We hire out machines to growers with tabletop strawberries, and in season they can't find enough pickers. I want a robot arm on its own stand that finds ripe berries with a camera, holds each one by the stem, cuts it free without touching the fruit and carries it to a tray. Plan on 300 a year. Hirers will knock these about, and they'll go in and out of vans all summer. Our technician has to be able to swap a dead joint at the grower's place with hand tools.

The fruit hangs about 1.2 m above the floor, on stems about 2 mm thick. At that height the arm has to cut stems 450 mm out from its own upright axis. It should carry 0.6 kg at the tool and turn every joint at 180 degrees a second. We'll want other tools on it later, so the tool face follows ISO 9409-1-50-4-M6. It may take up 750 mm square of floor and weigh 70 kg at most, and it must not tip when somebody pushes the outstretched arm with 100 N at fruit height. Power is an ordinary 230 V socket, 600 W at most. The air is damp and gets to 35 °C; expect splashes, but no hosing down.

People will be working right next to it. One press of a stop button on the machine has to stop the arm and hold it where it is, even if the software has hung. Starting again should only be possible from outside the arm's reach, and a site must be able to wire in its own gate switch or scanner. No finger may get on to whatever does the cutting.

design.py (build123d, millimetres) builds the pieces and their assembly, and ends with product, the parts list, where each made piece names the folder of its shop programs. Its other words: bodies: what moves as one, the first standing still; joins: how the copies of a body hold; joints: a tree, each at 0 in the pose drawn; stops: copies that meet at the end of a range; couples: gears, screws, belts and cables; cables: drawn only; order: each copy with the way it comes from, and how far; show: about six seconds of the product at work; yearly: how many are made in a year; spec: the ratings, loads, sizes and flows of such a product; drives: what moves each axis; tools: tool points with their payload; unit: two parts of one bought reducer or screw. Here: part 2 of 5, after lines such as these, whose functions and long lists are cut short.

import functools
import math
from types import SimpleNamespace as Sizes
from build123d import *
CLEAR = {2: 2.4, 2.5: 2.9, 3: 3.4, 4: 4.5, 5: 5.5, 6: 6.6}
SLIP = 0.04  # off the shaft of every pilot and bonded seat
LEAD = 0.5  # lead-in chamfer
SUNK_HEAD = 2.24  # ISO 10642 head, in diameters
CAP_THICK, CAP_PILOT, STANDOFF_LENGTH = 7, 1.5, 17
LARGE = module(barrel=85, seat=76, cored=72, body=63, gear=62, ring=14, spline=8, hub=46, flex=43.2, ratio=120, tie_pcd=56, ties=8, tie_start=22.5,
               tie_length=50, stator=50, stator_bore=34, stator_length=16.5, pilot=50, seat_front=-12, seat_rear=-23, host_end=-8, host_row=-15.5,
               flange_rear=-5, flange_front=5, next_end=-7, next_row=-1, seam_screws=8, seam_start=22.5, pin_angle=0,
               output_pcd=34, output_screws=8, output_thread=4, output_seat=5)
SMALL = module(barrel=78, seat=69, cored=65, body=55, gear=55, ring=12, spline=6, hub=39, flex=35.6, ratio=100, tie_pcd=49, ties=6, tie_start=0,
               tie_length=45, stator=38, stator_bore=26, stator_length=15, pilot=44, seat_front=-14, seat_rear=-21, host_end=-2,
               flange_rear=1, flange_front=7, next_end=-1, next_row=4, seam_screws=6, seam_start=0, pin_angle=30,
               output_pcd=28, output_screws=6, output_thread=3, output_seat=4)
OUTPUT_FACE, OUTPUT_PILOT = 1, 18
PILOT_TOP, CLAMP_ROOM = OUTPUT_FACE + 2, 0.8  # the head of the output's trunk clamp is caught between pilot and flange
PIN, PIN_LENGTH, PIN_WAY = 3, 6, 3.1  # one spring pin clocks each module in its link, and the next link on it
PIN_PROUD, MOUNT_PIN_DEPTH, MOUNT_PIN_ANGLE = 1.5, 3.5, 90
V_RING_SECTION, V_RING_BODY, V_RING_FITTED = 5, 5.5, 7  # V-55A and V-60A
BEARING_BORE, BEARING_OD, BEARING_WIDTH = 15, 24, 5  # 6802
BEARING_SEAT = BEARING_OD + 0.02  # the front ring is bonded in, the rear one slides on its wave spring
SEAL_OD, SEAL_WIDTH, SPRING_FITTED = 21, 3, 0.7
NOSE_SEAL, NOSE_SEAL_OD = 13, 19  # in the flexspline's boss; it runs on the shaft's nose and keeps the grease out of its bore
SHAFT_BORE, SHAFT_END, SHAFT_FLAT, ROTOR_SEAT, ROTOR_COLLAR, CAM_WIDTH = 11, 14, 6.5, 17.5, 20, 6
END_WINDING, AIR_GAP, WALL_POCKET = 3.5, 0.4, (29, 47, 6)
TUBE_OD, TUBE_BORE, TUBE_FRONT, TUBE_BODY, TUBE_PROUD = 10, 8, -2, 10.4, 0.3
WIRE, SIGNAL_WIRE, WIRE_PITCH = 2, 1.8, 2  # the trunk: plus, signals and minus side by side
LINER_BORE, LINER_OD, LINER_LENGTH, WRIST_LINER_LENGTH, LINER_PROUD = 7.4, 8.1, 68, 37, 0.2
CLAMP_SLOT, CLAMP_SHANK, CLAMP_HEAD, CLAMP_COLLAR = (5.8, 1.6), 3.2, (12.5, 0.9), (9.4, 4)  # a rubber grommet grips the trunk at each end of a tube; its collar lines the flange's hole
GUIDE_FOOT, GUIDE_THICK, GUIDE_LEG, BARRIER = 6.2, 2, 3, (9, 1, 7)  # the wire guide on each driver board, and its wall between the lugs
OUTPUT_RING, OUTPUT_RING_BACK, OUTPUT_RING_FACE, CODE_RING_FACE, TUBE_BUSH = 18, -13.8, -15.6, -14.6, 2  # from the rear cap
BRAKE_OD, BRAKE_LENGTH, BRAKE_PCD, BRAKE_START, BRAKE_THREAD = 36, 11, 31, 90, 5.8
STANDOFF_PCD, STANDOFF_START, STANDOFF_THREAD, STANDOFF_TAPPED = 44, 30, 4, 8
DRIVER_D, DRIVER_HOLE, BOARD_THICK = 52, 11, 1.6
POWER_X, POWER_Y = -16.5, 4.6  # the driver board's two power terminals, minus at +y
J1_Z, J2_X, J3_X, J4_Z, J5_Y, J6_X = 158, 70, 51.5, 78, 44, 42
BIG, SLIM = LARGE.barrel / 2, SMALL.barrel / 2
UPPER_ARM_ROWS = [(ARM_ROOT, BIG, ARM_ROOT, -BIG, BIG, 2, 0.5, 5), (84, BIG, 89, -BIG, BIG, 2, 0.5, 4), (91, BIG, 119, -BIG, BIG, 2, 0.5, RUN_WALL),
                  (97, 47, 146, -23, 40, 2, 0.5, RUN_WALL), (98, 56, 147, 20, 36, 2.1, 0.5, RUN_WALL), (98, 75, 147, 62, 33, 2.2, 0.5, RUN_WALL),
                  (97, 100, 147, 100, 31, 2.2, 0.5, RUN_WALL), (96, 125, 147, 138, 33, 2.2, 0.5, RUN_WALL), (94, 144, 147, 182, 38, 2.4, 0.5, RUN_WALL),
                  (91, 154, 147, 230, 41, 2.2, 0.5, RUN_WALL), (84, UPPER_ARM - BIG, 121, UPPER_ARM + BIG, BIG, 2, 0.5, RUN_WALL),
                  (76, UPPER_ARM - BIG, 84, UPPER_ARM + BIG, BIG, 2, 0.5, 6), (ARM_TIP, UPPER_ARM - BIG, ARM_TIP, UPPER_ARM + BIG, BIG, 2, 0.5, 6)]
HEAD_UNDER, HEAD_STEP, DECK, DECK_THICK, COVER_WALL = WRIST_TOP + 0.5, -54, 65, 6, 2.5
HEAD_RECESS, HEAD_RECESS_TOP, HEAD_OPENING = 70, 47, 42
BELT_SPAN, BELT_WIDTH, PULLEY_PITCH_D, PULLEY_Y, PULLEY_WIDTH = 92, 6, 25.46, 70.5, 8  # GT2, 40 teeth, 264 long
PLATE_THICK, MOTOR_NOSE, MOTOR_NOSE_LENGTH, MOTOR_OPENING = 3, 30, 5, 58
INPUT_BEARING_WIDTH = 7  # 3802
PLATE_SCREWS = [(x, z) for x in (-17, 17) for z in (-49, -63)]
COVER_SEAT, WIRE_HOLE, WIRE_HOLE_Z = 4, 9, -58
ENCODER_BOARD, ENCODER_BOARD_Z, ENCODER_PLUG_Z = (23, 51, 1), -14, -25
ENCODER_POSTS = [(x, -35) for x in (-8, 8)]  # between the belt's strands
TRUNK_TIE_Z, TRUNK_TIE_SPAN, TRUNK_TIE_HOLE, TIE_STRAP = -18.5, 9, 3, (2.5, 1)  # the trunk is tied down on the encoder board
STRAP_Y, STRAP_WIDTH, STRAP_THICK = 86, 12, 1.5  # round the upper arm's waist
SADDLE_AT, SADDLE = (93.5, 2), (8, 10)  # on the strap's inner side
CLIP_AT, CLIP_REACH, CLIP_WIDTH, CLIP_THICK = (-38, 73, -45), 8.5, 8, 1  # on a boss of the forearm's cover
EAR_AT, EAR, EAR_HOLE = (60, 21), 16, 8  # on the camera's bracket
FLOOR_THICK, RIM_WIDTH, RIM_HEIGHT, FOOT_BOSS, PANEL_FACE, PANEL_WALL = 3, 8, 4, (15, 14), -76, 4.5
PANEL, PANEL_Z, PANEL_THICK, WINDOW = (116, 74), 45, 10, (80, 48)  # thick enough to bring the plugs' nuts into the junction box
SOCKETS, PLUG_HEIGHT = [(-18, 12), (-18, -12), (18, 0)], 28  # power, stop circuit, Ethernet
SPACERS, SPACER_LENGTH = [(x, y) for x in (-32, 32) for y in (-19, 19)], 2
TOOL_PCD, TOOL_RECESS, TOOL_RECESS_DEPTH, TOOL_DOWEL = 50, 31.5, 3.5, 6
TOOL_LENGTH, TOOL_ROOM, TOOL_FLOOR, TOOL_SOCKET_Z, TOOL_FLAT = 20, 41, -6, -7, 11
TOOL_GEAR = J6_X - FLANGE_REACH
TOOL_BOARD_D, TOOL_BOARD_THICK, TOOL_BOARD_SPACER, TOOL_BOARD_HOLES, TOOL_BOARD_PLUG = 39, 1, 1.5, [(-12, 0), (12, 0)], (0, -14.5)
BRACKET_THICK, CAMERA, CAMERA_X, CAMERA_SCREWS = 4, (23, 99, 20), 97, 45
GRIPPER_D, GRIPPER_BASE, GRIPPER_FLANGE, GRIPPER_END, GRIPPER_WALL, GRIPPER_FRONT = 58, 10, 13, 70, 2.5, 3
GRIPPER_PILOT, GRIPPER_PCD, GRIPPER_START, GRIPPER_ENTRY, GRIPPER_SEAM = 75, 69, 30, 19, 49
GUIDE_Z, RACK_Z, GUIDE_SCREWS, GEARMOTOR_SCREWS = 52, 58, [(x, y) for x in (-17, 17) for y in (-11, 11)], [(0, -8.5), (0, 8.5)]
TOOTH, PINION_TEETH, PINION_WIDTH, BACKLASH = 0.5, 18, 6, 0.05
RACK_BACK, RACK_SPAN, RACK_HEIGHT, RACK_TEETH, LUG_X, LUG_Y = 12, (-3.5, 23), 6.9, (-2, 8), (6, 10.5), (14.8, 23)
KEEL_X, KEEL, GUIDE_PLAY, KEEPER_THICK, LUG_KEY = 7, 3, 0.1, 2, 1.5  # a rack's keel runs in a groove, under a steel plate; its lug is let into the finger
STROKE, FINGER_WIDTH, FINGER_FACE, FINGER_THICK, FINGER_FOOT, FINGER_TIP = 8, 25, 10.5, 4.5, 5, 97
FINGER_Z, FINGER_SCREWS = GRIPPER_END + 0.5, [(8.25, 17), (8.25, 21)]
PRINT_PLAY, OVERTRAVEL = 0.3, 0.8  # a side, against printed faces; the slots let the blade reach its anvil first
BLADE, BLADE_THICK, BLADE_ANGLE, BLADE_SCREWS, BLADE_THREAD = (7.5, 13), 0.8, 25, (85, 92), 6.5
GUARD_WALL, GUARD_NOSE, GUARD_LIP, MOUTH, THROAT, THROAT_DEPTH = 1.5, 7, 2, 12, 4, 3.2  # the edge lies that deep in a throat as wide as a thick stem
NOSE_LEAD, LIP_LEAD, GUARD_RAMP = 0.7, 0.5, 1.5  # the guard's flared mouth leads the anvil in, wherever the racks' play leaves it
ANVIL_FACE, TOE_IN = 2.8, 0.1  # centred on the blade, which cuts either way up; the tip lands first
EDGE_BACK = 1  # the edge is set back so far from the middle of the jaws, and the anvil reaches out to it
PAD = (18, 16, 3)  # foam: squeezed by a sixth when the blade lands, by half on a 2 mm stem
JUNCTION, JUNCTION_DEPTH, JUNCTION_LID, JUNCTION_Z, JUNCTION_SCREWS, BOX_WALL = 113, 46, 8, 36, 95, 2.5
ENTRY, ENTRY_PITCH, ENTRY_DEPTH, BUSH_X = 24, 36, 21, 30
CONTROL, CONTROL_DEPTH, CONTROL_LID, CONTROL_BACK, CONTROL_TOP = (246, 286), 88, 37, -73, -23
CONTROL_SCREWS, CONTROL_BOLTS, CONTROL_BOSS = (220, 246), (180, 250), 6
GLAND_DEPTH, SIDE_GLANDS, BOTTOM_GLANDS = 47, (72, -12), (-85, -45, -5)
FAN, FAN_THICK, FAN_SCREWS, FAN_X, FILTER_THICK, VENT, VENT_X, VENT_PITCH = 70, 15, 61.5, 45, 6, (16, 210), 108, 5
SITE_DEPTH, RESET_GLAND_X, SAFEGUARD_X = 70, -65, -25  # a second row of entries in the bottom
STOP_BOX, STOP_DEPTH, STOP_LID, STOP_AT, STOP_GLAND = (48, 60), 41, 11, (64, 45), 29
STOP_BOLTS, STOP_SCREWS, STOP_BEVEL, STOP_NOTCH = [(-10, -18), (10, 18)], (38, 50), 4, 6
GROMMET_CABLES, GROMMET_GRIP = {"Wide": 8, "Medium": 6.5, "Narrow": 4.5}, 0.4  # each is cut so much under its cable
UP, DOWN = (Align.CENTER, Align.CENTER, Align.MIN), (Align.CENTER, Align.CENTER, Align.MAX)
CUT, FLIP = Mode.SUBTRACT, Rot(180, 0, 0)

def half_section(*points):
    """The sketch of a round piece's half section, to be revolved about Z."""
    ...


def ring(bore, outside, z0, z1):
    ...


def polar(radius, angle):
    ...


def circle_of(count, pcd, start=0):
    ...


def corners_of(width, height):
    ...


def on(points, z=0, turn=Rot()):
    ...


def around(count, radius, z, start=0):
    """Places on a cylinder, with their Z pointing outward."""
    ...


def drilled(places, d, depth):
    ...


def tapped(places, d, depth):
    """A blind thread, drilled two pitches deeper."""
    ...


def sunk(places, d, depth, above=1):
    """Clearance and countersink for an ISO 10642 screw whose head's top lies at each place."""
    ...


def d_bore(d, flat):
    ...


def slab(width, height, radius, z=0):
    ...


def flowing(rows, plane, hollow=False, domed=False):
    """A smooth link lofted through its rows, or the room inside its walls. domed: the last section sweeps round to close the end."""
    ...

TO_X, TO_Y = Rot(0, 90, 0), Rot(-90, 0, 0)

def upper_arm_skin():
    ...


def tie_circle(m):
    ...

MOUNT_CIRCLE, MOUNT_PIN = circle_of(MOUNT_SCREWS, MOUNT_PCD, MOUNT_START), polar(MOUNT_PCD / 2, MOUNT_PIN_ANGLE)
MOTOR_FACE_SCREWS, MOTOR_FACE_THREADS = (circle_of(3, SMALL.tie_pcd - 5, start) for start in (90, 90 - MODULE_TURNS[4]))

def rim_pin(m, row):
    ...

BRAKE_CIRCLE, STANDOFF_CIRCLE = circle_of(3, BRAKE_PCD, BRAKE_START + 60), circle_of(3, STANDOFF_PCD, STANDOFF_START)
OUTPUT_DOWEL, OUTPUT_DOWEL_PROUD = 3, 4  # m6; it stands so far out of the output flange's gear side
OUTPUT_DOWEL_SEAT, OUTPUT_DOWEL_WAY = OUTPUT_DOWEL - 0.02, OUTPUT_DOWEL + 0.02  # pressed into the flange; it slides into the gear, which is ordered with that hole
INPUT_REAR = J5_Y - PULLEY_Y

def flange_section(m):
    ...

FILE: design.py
def output_circle(m):
    return circle_of(m.output_screws, m.output_pcd)


def dowel_point(m):
    return polar(m.output_pcd / 2, 180 / m.output_screws)


def make_large_output_flange():
    m = LARGE
    with BuildPart() as flange:
        revolve(half_section(*flange_section(m)), Axis.Z)
        drilled(on(output_circle(m), m.flange_front), CLEAR[m.output_thread], m.flange_front - OUTPUT_FACE)
        drilled(on([dowel_point(m)], m.flange_front), OUTPUT_DOWEL_SEAT, m.flange_front - OUTPUT_FACE)
        drilled(around(m.seam_screws, m.seat / 2, m.next_row, m.seam_start), 3, 8)
        drilled(rim_pin(m, m.next_row), PIN, PIN_LENGTH - PIN_PROUD)
    return flange.part


def make_slim_flange(radial):
    """radial: the next link is screwed to its rim; else it has holes for screws through its face."""
    m = SMALL
    with BuildPart() as flange:
        revolve(half_section(*flange_section(m)), Axis.Z)
        drilled(on(output_circle(m) + ([] if radial else MOUNT_CIRCLE), m.flange_front), CLEAR[3], m.flange_front - OUTPUT_FACE)
        drilled(on(output_circle(m), m.flange_front), 6, m.flange_front - m.output_seat)
        drilled(on([dowel_point(m)], m.flange_front), OUTPUT_DOWEL_SEAT, m.flange_front - OUTPUT_FACE)
        if radial:
            tapped(around(m.seam_screws, m.seat / 2, m.next_row, m.seam_start), 3, 7.5)
            drilled(rim_pin(m, m.next_row), PIN, PIN_LENGTH - PIN_PROUD)
        else:
            drilled(on([MOUNT_PIN], m.flange_front), PIN_WAY, m.flange_front - OUTPUT_FACE)
    return flange.part


def make_small_output_flange():
    return make_slim_flange(radial=True)


def make_wrist_output_flange():
    return make_slim_flange(radial=False)


def tube_section(m, cap, board):
    """One end is bonded in the gear's output. The other carries the output's encoder ring against a shoulder, and runs in a bush in the board that reads it."""
    bore, fit, seat, shoulder, end = TUBE_BORE, TUBE_OD - 0.02, m.floor - 0.5, cap + OUTPUT_RING_BACK, cap - STANDOFF_LENGTH - board - TUBE_PROUD
    return [(bore, TUBE_FRONT), (fit, TUBE_FRONT, 0.3), (fit, seat), (TUBE_BODY, seat - 1), (TUBE_BODY, shoulder), (fit, shoulder), (fit, end, 0.3), (bore, end, 0.3)]


BEARING_CAP_FACE = J5_Y - DECK
TUBE_SECTIONS = {"large": tube_section(LARGE, LARGE.cap, BOARD_THICK), "small": tube_section(SMALL, SMALL.cap, BOARD_THICK), "wrist": tube_section(SMALL, BEARING_CAP_FACE, ENCODER_BOARD[2])}


def make_tube(section):
    with BuildPart() as tube:
        revolve(half_section(*section), Axis.Z)
    return tube.part


def make_large_cable_tube():
    return make_tube(TUBE_SECTIONS["large"])


def make_small_cable_tube():
    return make_tube(TUBE_SECTIONS["small"])


def make_wrist_cable_tube():
    return make_tube(TUBE_SECTIONS["wrist"])


def make_driver_board():
    """Its parts stand on +Z, away from the motor; the read heads lie under it."""
    with BuildPart() as board:
        revolve(ring(DRIVER_HOLE, DRIVER_D, 0, BOARD_THICK), Axis.Z)
        drilled(on(DRIVER_HOLES, BOARD_THICK), 2.7, BOARD_THICK)
    return board.part


DRIVER_HOLES = [(x, -y) for x, y in STANDOFF_CIRCLE]
ENCODER_AXIS, ENCODER_HOLES = (0, ENCODER_BOARD_Z), [(x, ENCODER_BOARD_Z - z) for x, z in ENCODER_POSTS]
TRUNK_TIE_HOLES = [(x * TRUNK_TIE_SPAN / 2, ENCODER_BOARD_Z - TRUNK_TIE_Z) for x in (-1, 1)]
GUIDE_SEAT, GUIDE_FACE = BOARD_THICK + GUIDE_THICK, BOARD_THICK + 2 * GUIDE_THICK


def make_wire_guide():
    """Stands under the driver board's screws and holds the trunk's clamp over the turning tube. Its wall parts the lugs of plus and minus."""
    hub, arm_x = CLAMP_HEAD[0] / 2, POWER_X - 5
    with BuildPart() as guide:
        with BuildSketch(Plane.XY.offset(BOARD_THICK)):
            for x, y in DRIVER_HOLES:
                SlotCenterPoint((x / 2, (y + math.copysign(hub - 1, y)) / 2), (x, y), GUIDE_LEG)
        extrude(amount=2 * GUIDE_THICK)
        Cylinder(STANDOFF_PCD / 2 - 4.5, GUIDE_SEAT, align=UP, mode=CUT)
        with BuildSketch(Plane.XY.offset(BOARD_THICK)):
            with Locations(*DRIVER_HOLES):
                Circle(GUIDE_FOOT / 2)
            SlotCenterPoint((arm_x, DRIVER_HOLES[1][1] / 2 + 0.5), (arm_x, 0), GUIDE_LEG)
        extrude(amount=GUIDE_THICK)
        with Locations((arm_x, 0, BOARD_THICK)):
            Box(*BARRIER, align=(Align.MIN, Align.CENTER, Align.MIN))
        with Locations((0, 0, GUIDE_FACE)):
            Cylinder(hub, CLAMP_SHANK, align=DOWN)
        drilled([Pos(0, 0, GUIDE_FACE)], TUBE_BORE, CLAMP_SHANK)
        drilled(on(DRIVER_HOLES, GUIDE_FACE), HEAD[2.5] + 0.8, GUIDE_THICK)
        drilled(on(DRIVER_HOLES, GUIDE_SEAT), CLEAR[2.5], GUIDE_THICK)
    return guide.part


def make_wrist_encoder_board():
    """Reads the output of joint 5; its parts lie under it."""
    with BuildPart() as board:
        extrude(slab(*ENCODER_BOARD[:2], 4), ENCODER_BOARD[2])
        drilled(on([ENCODER_AXIS], ENCODER_BOARD[2]), DRIVER_HOLE, ENCODER_BOARD[2])
        drilled(on(ENCODER_HOLES, ENCODER_BOARD[2]), 2.7, ENCODER_BOARD[2])
        drilled(on(TRUNK_TIE_HOLES, ENCODER_BOARD[2]), TRUNK_TIE_HOLE, ENCODER_BOARD[2])
    return board.part


BEARING_CAP_SECTION = [(SEAL_OD, SMALL.back - 0.5, 0.2), (SEAL_OD, INPUT_REAR + INPUT_BEARING_WIDTH), (BEARING_SEAT, INPUT_REAR + INPUT_BEARING_WIDTH), (BEARING_SEAT, INPUT_REAR + 0.3, 0.3),
                       (30, INPUT_REAR + 0.3, LEAD), (30, BEARING_CAP_FACE - PLATE_THICK), (SMALL.body, BEARING_CAP_FACE - PLATE_THICK, LEAD), (SMALL.body, BEARING_CAP_FACE, 0.3),
                       (HEAD_OPENING - SLIP, BEARING_CAP_FACE), (HEAD_OPENING - SLIP, SMALL.back - 0.5, LEAD)]


def make_wrist_bearing_cap():
    with BuildPart() as cap:
        revolve(half_section(*BEARING_CAP_SECTION), Axis.Z)
        drilled(on(tie_circle(SMALL), BEARING_CAP_FACE), CLEAR[3], PLATE_THICK)
    return cap.part


PLATE_HOLES = [(x, -z - BELT_SPAN) for x, z in PLATE_SCREWS]
PLATE_WIRE_HOLE = (0, -WIRE_HOLE_Z - BELT_SPAN)


def make_motor_plate():
    """Carries the wrist motor; it slides on its slots to tension the belt."""
    with BuildPart() as plate:
        with BuildSketch() as plan:
            Circle(MOTOR_OPENING / 2 + 1)
            Rectangle(44, 49, align=(Align.CENTER, Align.MAX))
            fillet(plan.vertices().filter_by(lambda v: abs(v.X) > 20 and v.Y < -10), 3)
            Circle(MOTOR_NOSE / 2, mode=CUT)
            with Locations(*PLATE_HOLES):
                SlotCenterToCenter(2, CLEAR[3], rotation=90, mode=CUT)
        extrude(amount=PLATE_THICK)
        drilled(on(MOTOR_FACE_SCREWS, PLATE_THICK), CLEAR[3], PLATE_THICK)
        drilled(on([PLATE_WIRE_HOLE], PLATE_THICK), WIRE_HOLE + 3, PLATE_THICK)
    return plate.part


# ---- bought parts of the joints
def make_round(*points):
    with BuildPart() as piece:
        revolve(half_section(*points), Axis.Z)
    return piece.part


def make_ring(bore, outside, z0, z1):
    return make_round((bore, z0), (outside, z0), (outside, z1), (bore, z1))


def make_bearing_ring(seat, width):
    """A ball bearing's inner or outer ring; the balls are drawn as a bead on the outer one"""
    d = 18 if seat == BEARING_OD else 17.9
    return make_round((seat, 0, 0.3), (d, 0), (d, width / 2 - 0.9), (d - 1.2, width / 2 - 0.4), (d - 1.2, width / 2 + 0.4), (d, width / 2 + 0.9), (d, width), (seat, width, 0.3))


def raceway(m, d):
    middle = 2 - m.ring / 2
    return [(d, middle + 2), (d + 4, middle), (d, middle - 2)]


def make_outer_ring(m):
    with BuildPart() as outer:
        revolve(half_section((m.hub + 0.1, 0), *raceway(m, m.hub + 0.1), (m.hub + 0.1, -m.ring), (m.gear, -m.ring), (m.gear, 0, LEAD)), Axis.Z)
        drilled(on(tie_circle(m), -m.ring, FLIP), 3, 9)
    return outer.part


def make_inner_ring(m):
    with BuildPart() as inner:
        revolve(half_section((m.hub, OUTPUT_FACE, 0.3), *raceway(m, m.hub), (m.hub, m.floor), (TUBE_OD, m.floor, 0.3), (TUBE_OD, TUBE_FRONT),
                             (TUBE_BORE, TUBE_FRONT), (TUBE_BORE, PILOT_TOP, 0.5), (OUTPUT_PILOT, PILOT_TOP, 0.4), (OUTPUT_PILOT, OUTPUT_FACE)), Axis.Z)
        drilled(on(output_circle(m), OUTPUT_FACE), m.output_thread, 7.8)
        drilled(on([dowel_point(m)], OUTPUT_FACE), OUTPUT_DOWEL_WAY, OUTPUT_DOWEL_PROUD + 1)
    return inner.part


def make_circular_spline(m):
    with BuildPart() as spline:
        revolve(half_section((m.flex + 0.3, -m.ring), (m.gear, -m.ring), (m.gear, m.back, LEAD), (m.flex + 0.3, m.back)), Axis.Z)
        drilled(on(tie_circle(m), -m.ring), CLEAR[3], m.spline)
    return spline.part


def make_flexspline(m):
    return make_round((NOSE_SEAL_OD, m.floor), (m.flex, m.floor, 1), (m.flex, m.back + 0.5), (m.flex - 1.4, m.back + 0.5), (m.flex - 1.4, m.floor - 0.5, 0.6),
                      (24, m.floor - 0.5), (24, m.floor - SEAL_WIDTH), (NOSE_SEAL_OD, m.floor - SEAL_WIDTH, 0.3))


def make_keyed(*points, play=0):
    """A round part with a D bore for the shafts' ends."""
    with BuildPart() as piece:
        revolve(half_section(*points), Axis.Z)
        extrude(d_bore(SHAFT_END + play, SHAFT_FLAT + 0.02 + play / 2), 100, both=True, mode=CUT)
    return piece.part


def make_wave_generator(m):
    z0, z1, d = m.back + 0.5, m.back + 0.5 + CAM_WIDTH, m.flex - 1.6
    return make_keyed((0, z0), (d - 8, z0), (d - 8, z0 + 1), (d - 2, z0 + 1), (d - 2, z0), (d, z0), (d, z1), (d - 2, z1), (d - 2, z1 - 1), (d - 8, z1 - 1), (d - 8, z1), (0, z1))


def make_stator(m):
    z0, z1, d = m.winding, m.winding - m.stator_length, m.stator - SLIP
    return make_round((m.stator_bore + 1, z0, 1), (d - 3, z0, 1), (d - 3, z0 - END_WINDING), (d, z0 - END_WINDING), (d, z1 + END_WINDING), (d - 3, z1 + END_WINDING), (d - 3, z1, 1),
                      (m.stator_bore + 1, z1, 1), (m.stator_bore + 1, z1 + END_WINDING), (m.stator_bore, z1 + END_WINDING), (m.stator_bore, z0 - END_WINDING), (m.stator_bore + 1, z0 - END_WINDING))


def make_magnet_rotor(m):
    return make_ring(ROTOR_SEAT + SLIP, m.stator_bore - 2 * AIR_GAP, m.winding - m.stator_length + 2.5, m.winding - 2.5)


def make_v_ring(m):
    """Stretched on the gear's outer ring; its lip runs on the output flange."""
    lip, heel, bore, rim = m.flange_rear + 0.25, m.flange_rear - V_RING_FITTED, m.gear - 1.3, m.gear + 2 * V_RING_SECTION
    return make_round((bore, heel), (rim - 4, heel), (rim - 1, heel + 3), (m.gear + 2.5, heel + 4), (rim, lip - 0.8), (rim - 0.6, lip), (m.gear + 1, heel + V_RING_BODY), (bore, heel + V_RING_BODY))


def make_brake():
    with BuildPart() as brake:
        revolve(half_section((16, 0), (BRAKE_OD, 0), (BRAKE_OD, -BRAKE_LENGTH, LEAD), (19, -BRAKE_LENGTH), (19, -9.6), (27.5, -9.6), (27.5, -7.4), (19, -7.4), (19, -5), (16, -5)), Axis.Z)
        drilled(on(BRAKE_CIRCLE), CLEAR[2], BRAKE_LENGTH)
    return brake.part


def make_brake_disc():
    """It floats on the shaft's flat, between the armature and the end plate."""
    return make_keyed((0, -5.5), (18, -5.5), (18, -7.5), (27, -7.5), (27, -9.5), (18, -9.5), (18, -11), (0, -11), play=SLIP)


def make_motor_code_ring():
    """Optical, so the output's magnet inside it is the only one near the read heads."""
    return make_round((SHAFT_END + 0.02, -11.5), (26, -11.5), (26, CODE_RING_FACE), (19, CODE_RING_FACE), (19, -13.5), (SHAFT_END + 0.02, -13.5))


def make_pulley(flanged):
    """The gear's pulley has no outer flange, so the slackened belt slides off it."""
    teeth = PULLEY_PITCH_D - 0.5  # their tips; the teeth of pulleys and belt are left plain
    rim = [(teeth, 7.5), (29, 7.5), (29, PULLEY_WIDTH)] if flanged else [(teeth, 7.5, 0.2)]
    return make_keyed((0, 0), (17, 0), (17, 0.5), (29, 0.5), (29, 1), (teeth, 1), *rim, (0, rim[-1][1]))


def make_wire_liner(length):
    """Lines a cable tube from its mouth at the board, z = 0."""
    return make_ring(LINER_BORE, LINER_OD, -LINER_PROUD, length - LINER_PROUD)


def make_trunk_clamp():
    """A split grommet, drawn free and without its slit"""
    with BuildPart() as clamp:
        revolve(half_section((0, CLAMP_HEAD[1]), (TUBE_BORE, CLAMP_HEAD[1]), (TUBE_BORE, CLAMP_COLLAR[1], 0.3), CLAMP_COLLAR, (CLAMP_COLLAR[0], CLAMP_HEAD[1]), CLAMP_HEAD,
                             (CLAMP_HEAD[0], 0), (TUBE_BORE + 0.3, 0), (TUBE_BORE + 0.3, -CLAMP_SHANK, 0.4), (0, -CLAMP_SHANK)), Axis.Z)
        with BuildSketch():
            SlotOverall(*CLAMP_SLOT)
        extrude(amount=CLAMP_SHANK, both=True, mode=CUT)
    return clamp.part


def make_trunk_tie():
    """Through the encoder board, whose underside is z = 0, and drawn tight over the trunk."""
    (width, thick), height = TIE_STRAP, ENCODER_BOARD[2] + SIGNAL_WIRE
    with BuildPart() as tie:
        with BuildSketch(Plane.XZ):
            with Locations((0, height / 2)):
                RectangleRounded(TRUNK_TIE_SPAN + thick, height + 2 * thick, 1.5)
                RectangleRounded(TRUNK_TIE_SPAN - thick, height, 0.5, mode=CUT)
        extrude(amount=width / 2, both=True)
    return tie.part


def make_lip_seal(shaft, outside):
    """Drawn free: its lip lies 0.2 into the shaft, its rubber rim 0.1 into the bore. The grease is on +Z."""
    return make_round((shaft - 0.4, -1), (shaft + 1, 0), (outside + 0.2, 0), (outside + 0.2, -SEAL_WIDTH, 0.3), (shaft + 1, -SEAL_WIDTH))


def make_belt():
    with BuildPart() as belt:
        with BuildSketch():
            SlotCenterToCenter(BELT_SPAN, PULLEY_PITCH_D + 1.1, rotation=90)
            SlotCenterToCenter(BELT_SPAN, PULLEY_PITCH_D - 0.5, rotation=90, mode=CUT)
        extrude(amount=BELT_WIDTH)
    return belt.part


def make_standoff(d, length, flats, stud=0):
    """Hexagon on z = 0 to length: tapped at the top with a stud below, or tapped through."""
    with BuildPart() as standoff:
        with BuildSketch():
            RegularPolygon(flats / 2, 6, major_radius=False)
        extrude(amount=length)
        if stud:
            Cylinder(d / 2, stud, align=DOWN)
        drilled([Pos(0, 0, length)], d, STANDOFF_TAPPED if stud else length)
    return standoff.part


def hex_socket(top, flats, depth):
    with BuildSketch(Plane.XY.offset(top)) as socket:
        RegularPolygon(flats / 2, 6, major_radius=False)
    extrude(socket.sketch, -depth, mode=CUT)


KEY = {2: 1.5, 2.5: 2, 3: 2.5, 4: 3, 6: 5}
HEAD = {2: 3.8, 2.5: 4.5, 3: 5.5, 4: 7, 6: 10}


def make_cap_screw(d, length):
    """ISO 4762."""
    with BuildPart() as screw:
        revolve(half_section((0, d), (HEAD[d], d, d / 10), (HEAD[d], 0), (d, 0), (d, -length, 0.12 * d), (0, -length)), Axis.Z)
        hex_socket(d, KEY[d], 0.55 * d)
    return screw.part


def make_sunk_screw(d, length):
    """ISO 10642."""
    with BuildPart() as screw:
        revolve(half_section((0, 0), (SUNK_HEAD * d, 0), (d, -(SUNK_HEAD - 1) * d / 2), (d, -length, 0.1 * d), (0, -length)), Axis.Z)
        hex_socket(0, d / 1.5, 0.44 * d)
    return screw.part


def make_button_screw(d, length):
    """ISO 7380."""
    head = 1.9 * d if d < 6 else 1.75 * d
    with BuildPart() as screw:
        revolve(half_section((0, 0.55 * d), (0.9 * d, 0.55 * d), (0.9 * head, 0.22 * d), (head, 0.08 * d), (head, 0), (d, 0), (d, -length, 0.12 * d), (0, -length)), Axis.Z)
        hex_socket(0.55 * d, d / 1.5, 0.35 * d)
    return screw.part


def make_tapping_screw(d, length):
    with BuildPart() as screw:
        revolve(half_section((0, 0.83 * d), (1.9 * d, 0.83 * d, 0.3 * d), (1.9 * d, 0), (d, 0), (d, 0.8 * d - length), (0.2 * d, -length), (0, -length)), Axis.Z)
        with Locations((0, 0, 0.83 * d)):
            Box(d, d / 5, d, mode=CUT)
            Box(d / 5, d, d, mode=CUT)
    return screw.part


def make_nut(d, flats, height):
    with BuildPart() as nut:
        with BuildSketch():
            RegularPolygon(flats / 2, 6, major_radius=False)
            Circle(d / 2, mode=CUT)
        extrude(amount=height)
    return nut.part


def make_spring_pin():
    """ISO 8752, drawn as it sits, without its slit"""
    return make_round((PIN - 1.2, 0), (PIN + 0.02, 0, 0.3), (PIN + 0.02, PIN_LENGTH, 0.3), (PIN - 1.2, PIN_LENGTH))


def make_o_ring(bore, cord):
    with BuildPart() as seal:
        Torus((bore + cord) / 2, cord / 2)
    return seal.part


def make_dowel(d, length):
    return make_round((0, 0), (d, 0, d / 10), (d, length, d / 10), (0, length))


# ================================================================ tool
TOOL_SEAT = TOOL_GEAR + SMALL.flange_front
TOOL_SECTION = [(0, -TOOL_RECESS_DEPTH), (TOOL_RECESS, -TOOL_RECESS_DEPTH), (TOOL_RECESS, 0, LEAD), (SMALL.barrel, 0, LEAD), (SMALL.barrel, -TOOL_LENGTH, 0.3),
                (SMALL.seat, -TOOL_LENGTH, LEAD), (SMALL.seat, TOOL_SEAT), (TOOL_ROOM, TOOL_SEAT, 0.3), (TOOL_ROOM, TOOL_FLOOR), (0, TOOL_FLOOR)]
TOOL_CIRCLE, TOOL_PIN = circle_of(4, TOOL_PCD, 45), (TOOL_PCD / 2, 0)
TOOL_SEAM = around(SMALL.seam_screws, SLIM - 0.2, TOOL_GEAR + SMALL.next_row, SMALL.seam_start)
TOOL_KEYWAY = Rot(0, 0, SMALL.pin_angle) * Pos(SMALL.seat / 2 + PIN_PROUD, 0, -TOOL_LENGTH)
TOOL_SOCKET = Pos(0, SLIM - 1, TOOL_SOCKET_Z) * TO_Y
GRIPPER_CIRCLE = circle_of(3, GRIPPER_PCD, GRIPPER_START)
GRIPPER_GROMMET = Pos(0, GRIPPER_D / 2, GRIPPER_ENTRY) * TO_Y


def make_tool_flange():
    with BuildPart() as flange:
        revolve(half_section(*TOOL_SECTION), Axis.Z)
        drilled(on(TOOL_CIRCLE), 6, -TOOL_SEAT)
        drilled(on([TOOL_PIN]), TOOL_DOWEL, 7)
        drilled(on(TOOL_BOARD_HOLES), 2, -TOOL_FLOOR)
        sunk(TOOL_SEAM, 3, 5)
        with BuildSketch(TOOL_KEYWAY):
            with Locations((-2, 0)):
                SlotCenterToCenter(4, PIN_WAY)
        extrude(amount=TOOL_LENGTH + TOOL_SEAT - 0.5, mode=CUT)
        with Locations(TOOL_SOCKET):
            Box(SLIM, TOOL_FLAT, 2, align=UP, mode=CUT)
        drilled([TOOL_SOCKET], 8, 10)
        drilled([TOOL_SOCKET], 7, SLIM - TOOL_ROOM / 2 + 1)
    return flange.part


def make_tool_board():
    with BuildPart() as board:
        Cylinder(TOOL_BOARD_D / 2, TOOL_BOARD_THICK, align=UP)
        drilled(on(TOOL_BOARD_HOLES, TOOL_BOARD_THICK), 2.2, TOOL_BOARD_THICK)
    return board.part


CAMERA_HOLES = [(CAMERA_X, y * CAMERA_SCREWS / 2) for y in (-1, 1)]


def make_camera_bracket():
    top, width = CAMERA_X + CAMERA[0] / 2, CAMERA_SCREWS / 2 + 7
    with BuildPart() as bracket:
        with BuildSketch() as plan:
            Circle(SLIM)
            Polygon((0, -15), (top - 34, -15), (top - 20, -width), (top, -width), (top, width), (top - 20, width), (top - 34, 15), (0, 15), align=None)
            fillet(plan.vertices().filter_by(lambda v: v.X > 0 and abs(v.Y) > 1), 6)
            with Locations(EAR_AT):  # the lead slips sideways into the ear
                Circle(EAR / 2)
                Rectangle(EAR, EAR, align=(Align.CENTER, Align.MAX))
                Circle(EAR_HOLE / 2, mode=CUT)
                Rectangle(GROMMET_CABLES["Narrow"] + 0.5, EAR, align=(Align.CENTER, Align.MIN), mode=CUT)
        extrude(amount=BRACKET_THICK)
        drilled([Pos(0, 0, BRACKET_THICK)], TOOL_RECESS + 0.3, BRACKET_THICK)
        drilled(on(TOOL_CIRCLE, BRACKET_THICK), CLEAR[6], BRACKET_THICK)
        drilled(on([TOOL_PIN], BRACKET_THICK), TOOL_DOWEL + 0.2, BRACKET_THICK)
        drilled(on(CAMERA_HOLES, BRACKET_THICK), CLEAR[3], BRACKET_THICK)
    return bracket.part


def make_camera():
    with BuildPart() as camera:
        extrude(slab(*CAMERA[:2], 4), CAMERA[2])
        chamfer(camera.edges().group_by(Axis.Z)[-1], 1)
        extrude(slab(CAMERA[0] - 6, CAMERA[1] - 8, 3, CAMERA[2]), -0.5, mode=CUT)
        drilled(on([(0, y) for y in (-35, -20, 5, 35)], CAMERA[2]), 8, 1.5)
        drilled(on([(0, y) for _, y in CAMERA_HOLES], 0, FLIP), 3, 5)
    return camera.part


GRIPPER_BASE_SECTION = [(24, -3), (TOOL_RECESS - SLIP, -3, LEAD), (TOOL_RECESS - SLIP, BRACKET_THICK), (SMALL.barrel, BRACKET_THICK, 0.3), (SMALL.barrel, GRIPPER_BASE - 1.5),
                        (GRIPPER_PILOT, GRIPPER_BASE - 1.5), (GRIPPER_PILOT, GRIPPER_BASE, 0.3), (24, GRIPPER_BASE, 0.3)]


def make_gripper_base():
    with BuildPart() as base:
        revolve(half_section(*GRIPPER_BASE_SECTION), Axis.Z)
        sunk(on(TOOL_CIRCLE, GRIPPER_BASE - 0.1), 6, GRIPPER_BASE - BRACKET_THICK)
        drilled(on([TOOL_PIN], GRIPPER_BASE), TOOL_DOWEL + 0.02, GRIPPER_BASE - BRACKET_THICK)
        drilled(on(GRIPPER_CIRCLE, GRIPPER_BASE), 3, GRIPPER_BASE - BRACKET_THICK)
    return base.part


GRIPPER_ROOF, GRIPPER_BORE, JAWS = GRIPPER_END - GRIPPER_FRONT, GRIPPER_D - 2 * GRIPPER_WALL, [Rot(), Rot(0, 0, 180)]
GUIDE_TOP, LUG_TOP = GRIPPER_ROOF - KEEPER_THICK, FINGER_Z + LUG_KEY
LUG_WAYS, LUG_WAY_WIDTH = [jaw * Pos(LUG_X[0] - PRINT_PLAY, LUG_Y[0] - STROKE - OVERTRAVEL) for jaw in JAWS], LUG_X[1] - LUG_X[0] + 2 * PRINT_PLAY

def make_gripper_housing():
    with BuildPart() as housing:
        revolve(half_section((0, GRIPPER_END), (GRIPPER_D, GRIPPER_END), (GRIPPER_D, GRIPPER_FLANGE), (SMALL.barrel, GRIPPER_FLANGE, 0.8), (SMALL.barrel, GRIPPER_BASE - 1.2),
                             (GRIPPER_PILOT + 2 * PRINT_PLAY, GRIPPER_BASE - 1.2), (GRIPPER_PILOT + 2 * PRINT_PLAY, GRIPPER_BASE), (GRIPPER_BORE, GRIPPER_BASE, LEAD), (GRIPPER_BORE, GRIPPER_ROOF), (0, GRIPPER_ROOF)), Axis.Z)
        fillet(housing.edges().group_by(Axis.Z)[-1], 3.5)
        fillet(housing.edges().filter_by(GeomType.CIRCLE).filter_by(lambda e: abs(e.radius - GRIPPER_D / 2) < 0.01).sort_by(Axis.Z)[0], 1)
        revolve(half_section((GRIPPER_D + 1, GRIPPER_SEAM - 1), (GRIPPER_D - 1, GRIPPER_SEAM), (GRIPPER_D + 1, GRIPPER_SEAM + 1)), Axis.Z, mode=CUT)
        with Locations(*(place * Pos(0, 0, GRIPPER_ROOF) for place in LUG_WAYS)):
            Box(LUG_WAY_WIDTH, LUG_Y[1] - LUG_Y[0] + STROKE + OVERTRAVEL, GRIPPER_FRONT, align=Align.MIN, mode=CUT)
        sunk(on(GUIDE_SCREWS, GRIPPER_END - 0.1), 3, GRIPPER_FRONT)
        drilled(on(GRIPPER_CIRCLE, GRIPPER_FLANGE), CLEAR[3], GRIPPER_FLANGE - GRIPPER_BASE)
        drilled([GRIPPER_GROMMET * Pos(0, 0, 1)], 7, 5)
    return housing.part


GUIDE_D, CHANNEL, GEARMOTOR_BOSS = GRIPPER_BORE - 2 * PRINT_PLAY, 2 * RACK_BACK + GUIDE_PLAY, 12
GUIDE_SECTION = [(GEARMOTOR_BOSS, GUIDE_Z), (GUIDE_D, GUIDE_Z, 0.3), (GUIDE_D, GUIDE_TOP, LEAD), (GEARMOTOR_BOSS, GUIDE_TOP)]


def make_gripper_guide():
    with BuildPart() as guide:
        revolve(half_section(*GUIDE_SECTION), Axis.Z)
        with Locations((0, 0, RACK_Z)):
            Box(CHANNEL, GRIPPER_D, GUIDE_TOP - RACK_Z, align=UP, mode=CUT)
        with Locations(*(jaw * Pos((KEEL_X + RACK_BACK) / 2, 0, RACK_Z) for jaw in JAWS)):
            Box(RACK_BACK - KEEL_X + GUIDE_PLAY, GRIPPER_D, KEEL, align=DOWN, mode=CUT)
        drilled(on(GEARMOTOR_SCREWS, RACK_Z), CLEAR[2], RACK_Z - GUIDE_Z)
        tapped(on(GUIDE_SCREWS, GUIDE_TOP), 3, 8)
    return guide.part


def make_rack_keeper():
    """Closes the guide over the greased racks."""
    with BuildPart() as keeper:
        with BuildSketch():
            Circle(GUIDE_D / 2)
            with Locations(*LUG_WAYS):
                Rectangle(LUG_WAY_WIDTH, GUIDE_D / 2, align=Align.MIN, mode=CUT)
        extrude(amount=KEEPER_THICK)
        drilled(on(GUIDE_SCREWS, KEEPER_THICK), CLEAR[3], KEEPER_THICK)
    return keeper.part


def make_gearmotor():
    with BuildPart() as motor:
        revolve(half_section((4.1, 2), (GEARMOTOR_BOSS - 0.1, 2, 0.3), (GEARMOTOR_BOSS - 0.1, 0), (22, 0, 0.3), (22, -22), (21.5, -22), (21.5, -47), (20, -47), (20, -52, 1), (0, -52), (0, -4), (4.1, -4)), Axis.Z)
        drilled(on(GEARMOTOR_SCREWS), 2, 5)
    return motor.part


PINION_Z, PINION_BORE, PINION_FLAT, PINION_PITCH_R = RACK_Z + 0.5, 4, 1.5, TOOTH * PINION_TEETH / 2


def make_gearmotor_shaft():
    with BuildPart() as shaft:
        with Locations((0, 0, -4)):
            Cylinder(PINION_BORE / 2 - 0.01, PINION_Z - GUIDE_Z + 4, align=UP)
        extrude(Plane.XY.offset(PINION_Z - GUIDE_Z) * d_bore(PINION_BORE - 0.02, PINION_FLAT - 0.02), PINION_WIDTH)
    return shaft.part


def make_pinion():
    """Involute teeth, 20 degrees; a tooth stands on +X."""
    pressure = math.radians(20)
    base, root, tip = PINION_PITCH_R * math.cos(pressure), PINION_PITCH_R - 1.25 * TOOTH, PINION_PITCH_R + TOOTH
    involute = lambda r: math.tan(a := math.acos(min(base / r, 1))) - a
    half = lambda r: math.degrees((math.pi * TOOTH / 2 - BACKLASH) / (2 * PINION_PITCH_R) + involute(PINION_PITCH_R) - involute(r))
    with BuildPart() as pinion:
        with BuildSketch() as plan:
            Circle(root)
            with BuildSketch(mode=Mode.PRIVATE) as tooth:
                with BuildLine():
                    for side in (1, -1):
                        Polyline((0, 0), polar(base, side * half(base)))
                        ThreePointArc(*(polar(r, side * half(r)) for r in (base, (base + tip) / 2, tip)))
                    ThreePointArc(polar(tip, half(tip)), (tip, 0), polar(tip, -half(tip)))
                make_face()
            with PolarLocations(0, PINION_TEETH):
                add(tooth.sketch)
            fillet(plan.vertices().filter_by(lambda v: root - 0.01 < math.hypot(v.X, v.Y) < root + 0.01), 0.38 * TOOTH)
            add(d_bore(PINION_BORE, PINION_FLAT), mode=CUT)
        extrude(amount=PINION_WIDTH)
    return pinion.part


RACK_GAPS, KEEL_Z = [k * math.pi * TOOTH for k in range(*RACK_TEETH)], RACK_Z - KEEL + 0.2


def make_rack():
    flank, gap = math.tan(math.radians(20)), math.pi * TOOTH / 4 + BACKLASH / 2
    with BuildPart() as rack:
        with BuildSketch(Plane.XY.offset(RACK_Z)):
            with Locations((PINION_PITCH_R - TOOTH, RACK_SPAN[0])):
                Rectangle(RACK_BACK - PINION_PITCH_R + TOOTH, RACK_SPAN[1] - RACK_SPAN[0], align=Align.MIN)
            with Locations(*((PINION_PITCH_R, y) for y in RACK_GAPS)):
                Polygon(*((TOOTH * depth, side * (gap - TOOTH * depth * flank)) for depth, side in ((-1, -1), (1.25, -1), (1.25, 1), (-1, 1))), align=None, mode=CUT)
        extrude(amount=RACK_HEIGHT)
        with Locations((LUG_X[0], LUG_Y[0], RACK_Z)):
            Box(LUG_X[1] - LUG_X[0], LUG_Y[1] - LUG_Y[0], LUG_TOP - RACK_Z, align=Align.MIN)
        with Locations((KEEL_X, RACK_SPAN[0], KEEL_Z)):
            Box(RACK_BACK - KEEL_X, RACK_SPAN[1] - RACK_SPAN[0], RACK_Z - KEEL_Z, align=Align.MIN)
        tapped(on(FINGER_SCREWS, LUG_TOP), 2, 5.2)
    return rack.part


BLADE_HOLE_Y, FINGER_BACK, FINGER_HEEL = FINGER_FACE + FINGER_THICK / 2, FINGER_FACE + FINGER_THICK, LUG_Y[1] + 0.4
BLADE_THREADS = [Pos(side * FINGER_WIDTH / 2, BLADE_HOLE_Y, z) * Rot(0, side * 90, 0) for side in (1, -1) for z in BLADE_SCREWS]
LUG_SEAT = LUG_X[1] - LUG_X[0] + SLIP


def make_finger():
    back, heel, foot = FINGER_BACK, FINGER_HEEL, FINGER_Z + FINGER_FOOT
    with BuildPart() as finger:
        with BuildSketch(Plane.YZ):
            Polygon((FINGER_FACE, FINGER_Z), (heel, FINGER_Z), (heel, foot), (back, foot), (back, FINGER_TIP - 1), (back - 1, FINGER_TIP), (FINGER_FACE, FINGER_TIP), align=None)
        extrude(amount=FINGER_WIDTH / 2, both=True)
        with Locations((sum(LUG_X) / 2, back, FINGER_Z)):
            Box(LUG_SEAT, FINGER_WIDTH, LUG_KEY, align=UP, mode=CUT)
        drilled(on(FINGER_SCREWS, foot), CLEAR[2], FINGER_FOOT)
        tapped(BLADE_THREADS, 2, BLADE_THREAD)
    return finger.part


BLADE_HOLES = [(BLADE_HOLE_Y - STROKE, y * (BLADE_SCREWS[1] - BLADE_SCREWS[0]) / 2) for y in (-1, 1)]


def make_blade():
    """The edge lies along Y at x = EDGE_BACK. It cuts the stem on the anvil, just above the pads."""
    with BuildPart() as blade:
        with BuildSketch(Plane.XZ):
            Polygon((EDGE_BACK, 0), (BLADE[0], 0), (BLADE[0], BLADE_THICK), (EDGE_BACK + BLADE_THICK / math.tan(math.radians(BLADE_ANGLE)), BLADE_THICK), align=None)
        extrude(amount=BLADE[1] / 2, both=True)
        drilled(on(BLADE_HOLES, BLADE_THICK), CLEAR[2], BLADE_THICK)
    return blade.part


ANVIL_THICK, ANVIL_LIP = (ANVIL_FACE + BLADE_THICK) / 2, FINGER_FACE - STROKE
ANVIL_PLAN = [(-EDGE_BACK, -BLADE[1] / 2), (BLADE[0], -BLADE[1] / 2), (BLADE[0], BLADE[1] / 2), (TOE_IN - EDGE_BACK, BLADE[1] / 2)]


def make_anvil():
    """Its lip bears on the finger's face, which takes the cut."""
    with BuildPart() as anvil:
        with BuildSketch(Plane.XY.offset(ANVIL_THICK)):
            Polygon(*ANVIL_PLAN, align=None)
        extrude(amount=-ANVIL_FACE)
        with Locations((ANVIL_LIP, 0, 0)):
            Box(BLADE[0], BLADE[1] + 2, ANVIL_FACE, align=(Align.MIN, Align.CENTER, Align.MAX), mode=CUT)
        sunk(on(BLADE_HOLES, ANVIL_THICK - 0.1), 2, ANVIL_THICK)
    return anvil.part


GUARD_TOP = ANVIL_THICK + PRINT_PLAY + GUARD_WALL


def make_blade_guard():
    """A sheath over, under and beside the blade. The anvil slides in between its cheeks, and pushes the stem down the throat on to the edge."""
    way, under, back = BLADE[1] + 2 * PRINT_PLAY, ANVIL_THICK - ANVIL_FACE - PRINT_PLAY, BLADE[0] + 0.5
    face, sole, roof = ANVIL_LIP - PRINT_PLAY, (PAD[0] - FINGER_WIDTH) / 2 + PRINT_PLAY, GUARD_TOP - GUARD_WALL
    with BuildPart() as guard:
        with BuildSketch(Plane.XZ):
            Polygon((-GUARD_NOSE, GUARD_TOP), (-GUARD_NOSE, PRINT_PLAY), (-GUARD_LIP, PRINT_PLAY), (-GUARD_LIP, sole), (face, sole), (face, PRINT_PLAY), (back, PRINT_PLAY), (back, GUARD_TOP), align=None)
        extrude(amount=way / 2 + GUARD_WALL, both=True)
        with BuildSketch(Plane.XZ):
            Polygon((-GUARD_NOSE, roof), (-GUARD_NOSE, under - LIP_LEAD), (-GUARD_LIP, under - LIP_LEAD), (GUARD_RAMP - GUARD_LIP, under), (back, under), (back, BLADE_THICK),
                    (ANVIL_LIP, BLADE_THICK), (ANVIL_LIP, roof), align=None)
        extrude(amount=way / 2, both=True, mode=CUT)
        for x, flare in ((-GUARD_NOSE, NOSE_LEAD), (GUARD_RAMP - GUARD_NOSE, 0)):
            with BuildSketch(Plane.YZ.offset(x)):
                Rectangle(way + 2 * flare, roof + flare, align=(Align.CENTER, Align.MIN))
        loft(ruled=True, mode=CUT)
        with BuildSketch():
            Polygon((-GUARD_NOSE, 0), (ANVIL_LIP, 0), (ANVIL_LIP, THROAT / 2), (EDGE_BACK - THROAT_DEPTH, THROAT / 2), (-GUARD_NOSE, MOUTH / 2), align=None)
            mirror(about=Plane.XZ)
        extrude(amount=GUARD_TOP, both=True, mode=CUT)
        sunk(on(BLADE_HOLES, GUARD_TOP - 0.1), 2, GUARD_TOP)
    return guard.part


def make_pad():
    with BuildPart() as pad:
        extrude(slab(*PAD[:2], 2), PAD[2])
    return pad.part


def make_socket(d, rear, front):
    """A round panel socket: thread behind the flange, and a shorter one in front for the plug."""
    return make_round((0, -rear), (d, -rear, 0.3), (d, 0), (d * 1.3, 0), (d * 1.3, 2, 0.3), (d, 2), (d, 2 + front, 0.3), (d - 2, 2 + front), (d - 2, 3), (0, 3))


def make_angled_plug(d, front, length, tail):
    """Its coupling nut screws on the socket; the lead leaves along +X."""
    with BuildPart() as plug:
        revolve(half_section((d, 0), (d + 3, 0, 0.5), (d + 3, front + 2), (d + 1.5, front + 2), (d + 1.5, length, 1.5), (0, length), (0, front), (d, front)), Axis.Z)
        with Locations(Pos(0, 0, length - d / 2 - 1) * TO_X):
            Cone(d / 2 + 0.4, d / 2 - 0.6, tail, align=UP)
    return plug.part


def make_lead_grommet():
    return make_round((4.2, 3), (9, 3, 1.2), (11, 0), (7, 0), (7, -2.9), (9, -2.9), (7, -4.5), (4.2, -4.5))


def make_bridging_plug(d, front):
    """Screws on the socket, and joins its pins in pairs."""
    return make_round((d, 0), (d + 3, 0, 0.5), (d + 3, front + 2), (d + 1.5, front + 2), (d + 1.5, PLUG_HEIGHT, 1.5), (0, PLUG_HEIGHT), (0, front), (d, front))


# ================================================================ holders of the camera lead
LEAD_GRIP, SADDLE_IN_ARM, EAR_TOP = GROMMET_CABLES["Narrow"] - GROMMET_GRIP, Pos(SADDLE_AT[0], STRAP_Y, SADDLE_AT[1]), BRACKET_THICK + 1.5
CLIP_LOOP = LEAD_GRIP / 2 + CLIP_THICK


def make_arm_strap():
    """Drawn tight on the upper arm. The lead makes a turn on it, and is gripped in its saddle."""
    with BuildPart() as strap:
        add(flowing([(*row[:7], -STRAP_THICK) for row in UPPER_ARM_ROWS], Plane.XY, hollow=True))
        with Locations((0, STRAP_Y, 0)):
            Box(400, STRAP_WIDTH, 200, mode=Mode.INTERSECT)
        extrude(SADDLE_IN_ARM * slab(SADDLE[0], STRAP_WIDTH - 2, 2), -SADDLE[1])
        add(upper_arm_skin(), mode=CUT)
        drilled([SADDLE_IN_ARM], LEAD_GRIP, SADDLE[1])
    return strap.part


def make_lead_clip():
    """A P-clip, drawn shut."""
    with BuildPart() as clip:
        with BuildSketch(Plane.XZ):
            with Locations((-CLIP_REACH, 0)):
                Rectangle(CLIP_REACH + CLIP_WIDTH / 2, 2 * CLIP_THICK, align=Align.MIN)
            with Locations((-CLIP_REACH, CLIP_LOOP)):
                Circle(CLIP_LOOP)
                Circle(LEAD_GRIP / 2, mode=CUT)
        extrude(amount=CLIP_WIDTH / 2, both=True)
        drilled([Pos(0, 0, 2 * CLIP_THICK)], 3.2, 2 * CLIP_THICK)
    return clip.part


def make_ear_bush():
    """Split, and snapped into the bracket's ear. A tie on the lead bears on its head, which takes the pull off the camera's plug."""
    return make_round((LEAD_GRIP, EAR_TOP), (EAR_HOLE + 3, EAR_TOP, 0.5), (EAR_HOLE + 3, BRACKET_THICK), (EAR_HOLE, BRACKET_THICK), (EAR_HOLE, 0), (EAR_HOLE + 1.5, 0), (EAR_HOLE - 1, -2), (LEAD_GRIP, -2))


# ================================================================ boxes
JUNCTION_WALL = JUNCTION / 2
ENTRIES = [Rot(0, 0, turn) * Pos(JUNCTION_WALL, along, ENTRY_DEPTH) * TO_X for turn, along in
           ((180, -ENTRY_PITCH / 2), (180, ENTRY_PITCH / 2), (0, -ENTRY_PITCH / 4), (90, ENTRY_PITCH / 2), (90, -ENTRY_PITCH / 2), (0, ENTRY_PITCH * 0.65))]
JUNCTION_RISE = JUNCTION_Z - PANEL_Z  # from the panel's middle up to the box's; negative, as the box sits lower
JUNCTION_SPACERS = [(x, y - JUNCTION_RISE) for x, y in SPACERS]
JUNCTION_BACK = PANEL_FACE - PANEL_THICK - SPACER_LENGTH
TERMINAL_AT, TERMINAL_SCREWS = (-3, -36), [(-28, -36), (22, -36)]
ENTRY_SIZES = ["Medium", "Wide", "Medium", "Narrow", "Narrow"]  # drive, control and stop cables, Ethernet, camera; the last entry is blind


def make_junction_box():
    posts = corners_of(JUNCTION_SCREWS, JUNCTION_SCREWS)
    with BuildPart() as box:
        extrude(slab(JUNCTION, JUNCTION, 9), JUNCTION_DEPTH)
        extrude(slab(JUNCTION - 2 * BOX_WALL, JUNCTION - 2 * BOX_WALL, 6.5, BOX_WALL), JUNCTION_DEPTH, mode=CUT)
        with Locations(on(posts)):
            Cylinder(7.5, JUNCTION_DEPTH, align=UP)
        drilled(on(posts, JUNCTION_DEPTH), 5, 16)
        drilled([p * Pos(0, 0, 1) for p in ENTRIES], ENTRY, BOX_WALL + 1)
        drilled([Pos(BUSH_X, -JUNCTION_WALL, ENTRY_DEPTH) * Rot(90, 0, 0)], 12, BOX_WALL)
        drilled(on([(x, y - JUNCTION_RISE) for x, y in SOCKETS], BOX_WALL), 18, BOX_WALL)
        drilled([Pos(-BUSH_X, -JUNCTION_WALL, ENTRY_DEPTH) * Rot(90, 0, 0)], 3, BOX_WALL)  # drain
        drilled(on(JUNCTION_SPACERS, BOX_WALL), CLEAR[3], BOX_WALL)
        with Locations(on(TERMINAL_SCREWS, BOX_WALL)):
            Cylinder(4, 7, align=UP)
        drilled(on(TERMINAL_SCREWS, BOX_WALL + 7), 2.2, 8)
    return box.part


def screw_corners(radius, z):
    """Wraps each of the junction lid's screws at that radius, and runs out to the corner."""
    with BuildSketch(Plane.XY.offset(z)) as corners:
        with Locations(*corners_of(*[JUNCTION_SCREWS + 40 - 2 * radius] * 2)):
            RectangleRounded(40, 40, radius)
    return corners.sketch


def make_junction_lid():
    posts, side = corners_of(JUNCTION_SCREWS, JUNCTION_SCREWS), JUNCTION + 3
    with BuildPart() as lid:
        extrude(slab(side, side, 10.5), JUNCTION_LID)
        fillet(lid.edges().group_by(Axis.Z)[-1], 1.5)
        extrude(slab(JUNCTION - 2 * BOX_WALL, JUNCTION - 2 * BOX_WALL, 6.5) - screw_corners(9 + BOX_WALL, 0), JUNCTION_LID - BOX_WALL, mode=CUT)
        extrude(screw_corners(9, 3), JUNCTION_LID, mode=CUT)
        drilled(on(posts, JUNCTION_LID), 5.5, JUNCTION_LID)
        with Locations(on([(x * 43, side / 2) for x in (-1, 1)])):
            Box(2, 3, 2.5, align=UP, mode=CUT)  # notches to prise it off
    return lid.part


def make_lid_screw():
    with BuildPart() as screw:
        revolve(half_section((0, 4), (13, 4, 0.8), (13, 0), (5, 0), (5, -15, 0.6), (0, -15)), Axis.Z)
        with Locations((0, 0, 4)):
            Box(14, 1.6, 4, mode=CUT)
    return screw.part


def make_stepped_grommet(hole):
    """Its steps are cut back to the cable's size."""
    steps = [p for k, d in enumerate((30, 23, 16)) for p in ((d, 2.5 * k), (d - 1, 2.5 * k + 2.5))]
    return make_round((hole, 7.5), (hole, 5.5), (max(hole, 8), 5), (ENTRY - 4, 0), (ENTRY - 4, -4.5), (ENTRY, -4.5), (ENTRY + 3, -BOX_WALL), (ENTRY, -BOX_WALL), (ENTRY, 0), *steps)


def make_tie(cable):
    """Drawn tight round its cable, behind the grommet."""
    return make_ring(cable - 0.2, cable + 4, 0.3, 2.8)


def make_lead_bush():
    """Seals on the camera lead, and in the walls of both boxes."""
    return make_round((LEAD_GRIP, 1.5), (16, 1.5), (16, 0), (12.8, 0), (12.8, -10, 0.5), (LEAD_GRIP, -10))


def make_terminal_strip():
    with BuildPart() as strip:
        Box(58, 16, 12, align=UP)
        drilled(on([(x - TERMINAL_AT[0], 0) for x, _ in TERMINAL_SCREWS], 12), 3.2, 12)
        drilled(on([(5 * k - 17.5, y) for k in range(8) for y in (-4, 4)], 12), 3.5, 3)
    return strip.part


CONTROL_Z = CONTROL_TOP - CONTROL[1] / 2
BUSH_DEPTH = CONTROL_BACK - JUNCTION_BACK + ENTRY_DEPTH
BOTTOM = Pos(0, -CONTROL[1] / 2, 0) * Rot(90, 0, 0)
GLANDS = [*(Pos(-CONTROL[0] / 2, y, GLAND_DEPTH) * Rot(0, -90, 0) for y in SIDE_GLANDS), *(BOTTOM * Pos(x, GLAND_DEPTH) for x in BOTTOM_GLANDS), BOTTOM * Pos(RESET_GLAND_X, SITE_DEPTH)]
FAN_AT, FAN_HOLES, VENTS = BOTTOM * Pos(FAN_X, GLAND_DEPTH - 2), corners_of(FAN_SCREWS, FAN_SCREWS), [Pos(x * VENT_X, 0) for x in (-1, 1)]
STOP_IN_CONTROL, SAFEGUARD_IN_CONTROL = Pos(CONTROL[0] / 2, *STOP_AT) * TO_X, BOTTOM * Pos(SAFEGUARD_X, SITE_DEPTH)
CONTROL_WALL, CONTROL_RIM, LID_RIM, LID_SEAT = 3, 4, 5, 8


def make_control_box():
    width, height = CONTROL
    posts = corners_of(*CONTROL_SCREWS)
    with BuildPart() as box:
        extrude(slab(width, height, 8), CONTROL_DEPTH)
        fillet(box.edges().group_by(Axis.Z)[0], 3)
        extrude(slab(width + 6, height + 6, 11, CONTROL_DEPTH), -CONTROL_RIM)
        extrude(slab(width - 2 * CONTROL_WALL, height - 2 * CONTROL_WALL, 5, CONTROL_WALL), CONTROL_DEPTH, mode=CUT)
        with Locations(on(posts)):
            Box(width - CONTROL_SCREWS[0] - 4, 16, CONTROL_DEPTH, align=UP)
        with Locations(on(corners_of(*CONTROL_BOLTS))):
            Cylinder(8, CONTROL_BOSS, align=UP)
        with Locations([Pos(0, y * height / 2, z) for y in (-1, 1) for z in (10, 20, 30)]):
            Box(width - 16, 1.6, 3, mode=CUT)  # flutes along top and bottom
        drilled(on(posts, CONTROL_DEPTH), 5, 16)
        drilled(on(corners_of(*CONTROL_BOLTS), CONTROL_BOSS), CLEAR[6], CONTROL_BOSS)
        drilled(GLANDS, 16.2, CONTROL_WALL)
        drilled([FAN_AT], FAN - 3, CONTROL_WALL)
        drilled([FAN_AT * p for p in on(FAN_HOLES)], CLEAR[4], CONTROL_WALL)
        for place in VENTS:
            extrude(place * slab(*VENT, 2), CONTROL_WALL, mode=CUT)
        drilled([Pos(BUSH_X, height / 2, BUSH_DEPTH) * TO_Y], 12, CONTROL_WALL)
        drilled([STOP_IN_CONTROL * p for p in on(STOP_BOLTS)], CLEAR[4], CONTROL_WALL)
        drilled([SAFEGUARD_IN_CONTROL], 12.2, CONTROL_WALL)
    return box.part


def lid_corners(inset, z):
    """The four corner recesses of the control box's lid."""
    x, y = CONTROL[0] / 2, CONTROL[1] / 2
    with BuildSketch(Plane.XY.offset(z)) as recess:
        Polygon((x - 34 - inset, y + 9), (x - 34 - inset, y - 19 - inset / 2), (x - 8 - inset / 2, y - 37 - inset), (x + 9, y - 37 - inset), (x + 9, y + 9), align=None)
        mirror(about=Plane.YZ)
        mirror(about=Plane.XZ)
    return recess.sketch


def make_control_lid():
    width, height = CONTROL
    with BuildPart() as room:
        loft([slab(width - 6, height - 6, 5), slab(width - 13, height - 13, 4, CONTROL_LID - CONTROL_WALL)], ruled=True)
        extrude(lid_corners(CONTROL_WALL, 0), CONTROL_LID, mode=CUT)
    with BuildPart() as lid:
        loft([slab(width, height, 8), slab(width - 7, height - 7, 7, CONTROL_LID)], ruled=True)
        fillet(lid.edges().group_by(Axis.Z)[-1], 2)
        extrude(slab(width + 6, height + 6, 11), LID_RIM)
        extrude(lid_corners(0, LID_SEAT), CONTROL_LID, mode=CUT)
        add(room.part, mode=CUT)
        drilled(on(corners_of(*CONTROL_SCREWS), LID_SEAT), 16, LID_SEAT - 3)
        drilled(on(corners_of(*CONTROL_SCREWS), LID_SEAT), 5.5, LID_SEAT)
    return lid.part


def make_fan():
    """Frame and impeller as one"""
    with BuildPart() as fan:
        extrude(slab(FAN, FAN, 4), FAN_THICK)
        drilled([Pos(0, 0, FAN_THICK)], FAN - 3, FAN_THICK)
        drilled(on(FAN_HOLES, FAN_THICK), CLEAR[4], FAN_THICK)
        Cylinder(14, FAN_THICK, align=UP)
        with Locations(*(Rot(0, 0, 360 * k / 7) * Pos(23.5, 0, FAN_THICK / 2) * Rot(50, 0, 0) for k in range(7))):
            Box(21, 13, 0.8)
    return fan.part


def make_fan_filter():
    with BuildPart() as guard:
        extrude(slab(FAN + 4, FAN + 4, 5), FILTER_THICK)
        with BuildSketch():
            with GridLocations(6, 1, 11, 1):
                Rectangle(5, FAN)
            Circle(FAN / 2 - 1.5, mode=Mode.INTERSECT)
        extrude(amount=FILTER_THICK, mode=CUT)
        drilled(on(FAN_HOLES, FILTER_THICK), CLEAR[4], FILTER_THICK)
    return guard.part
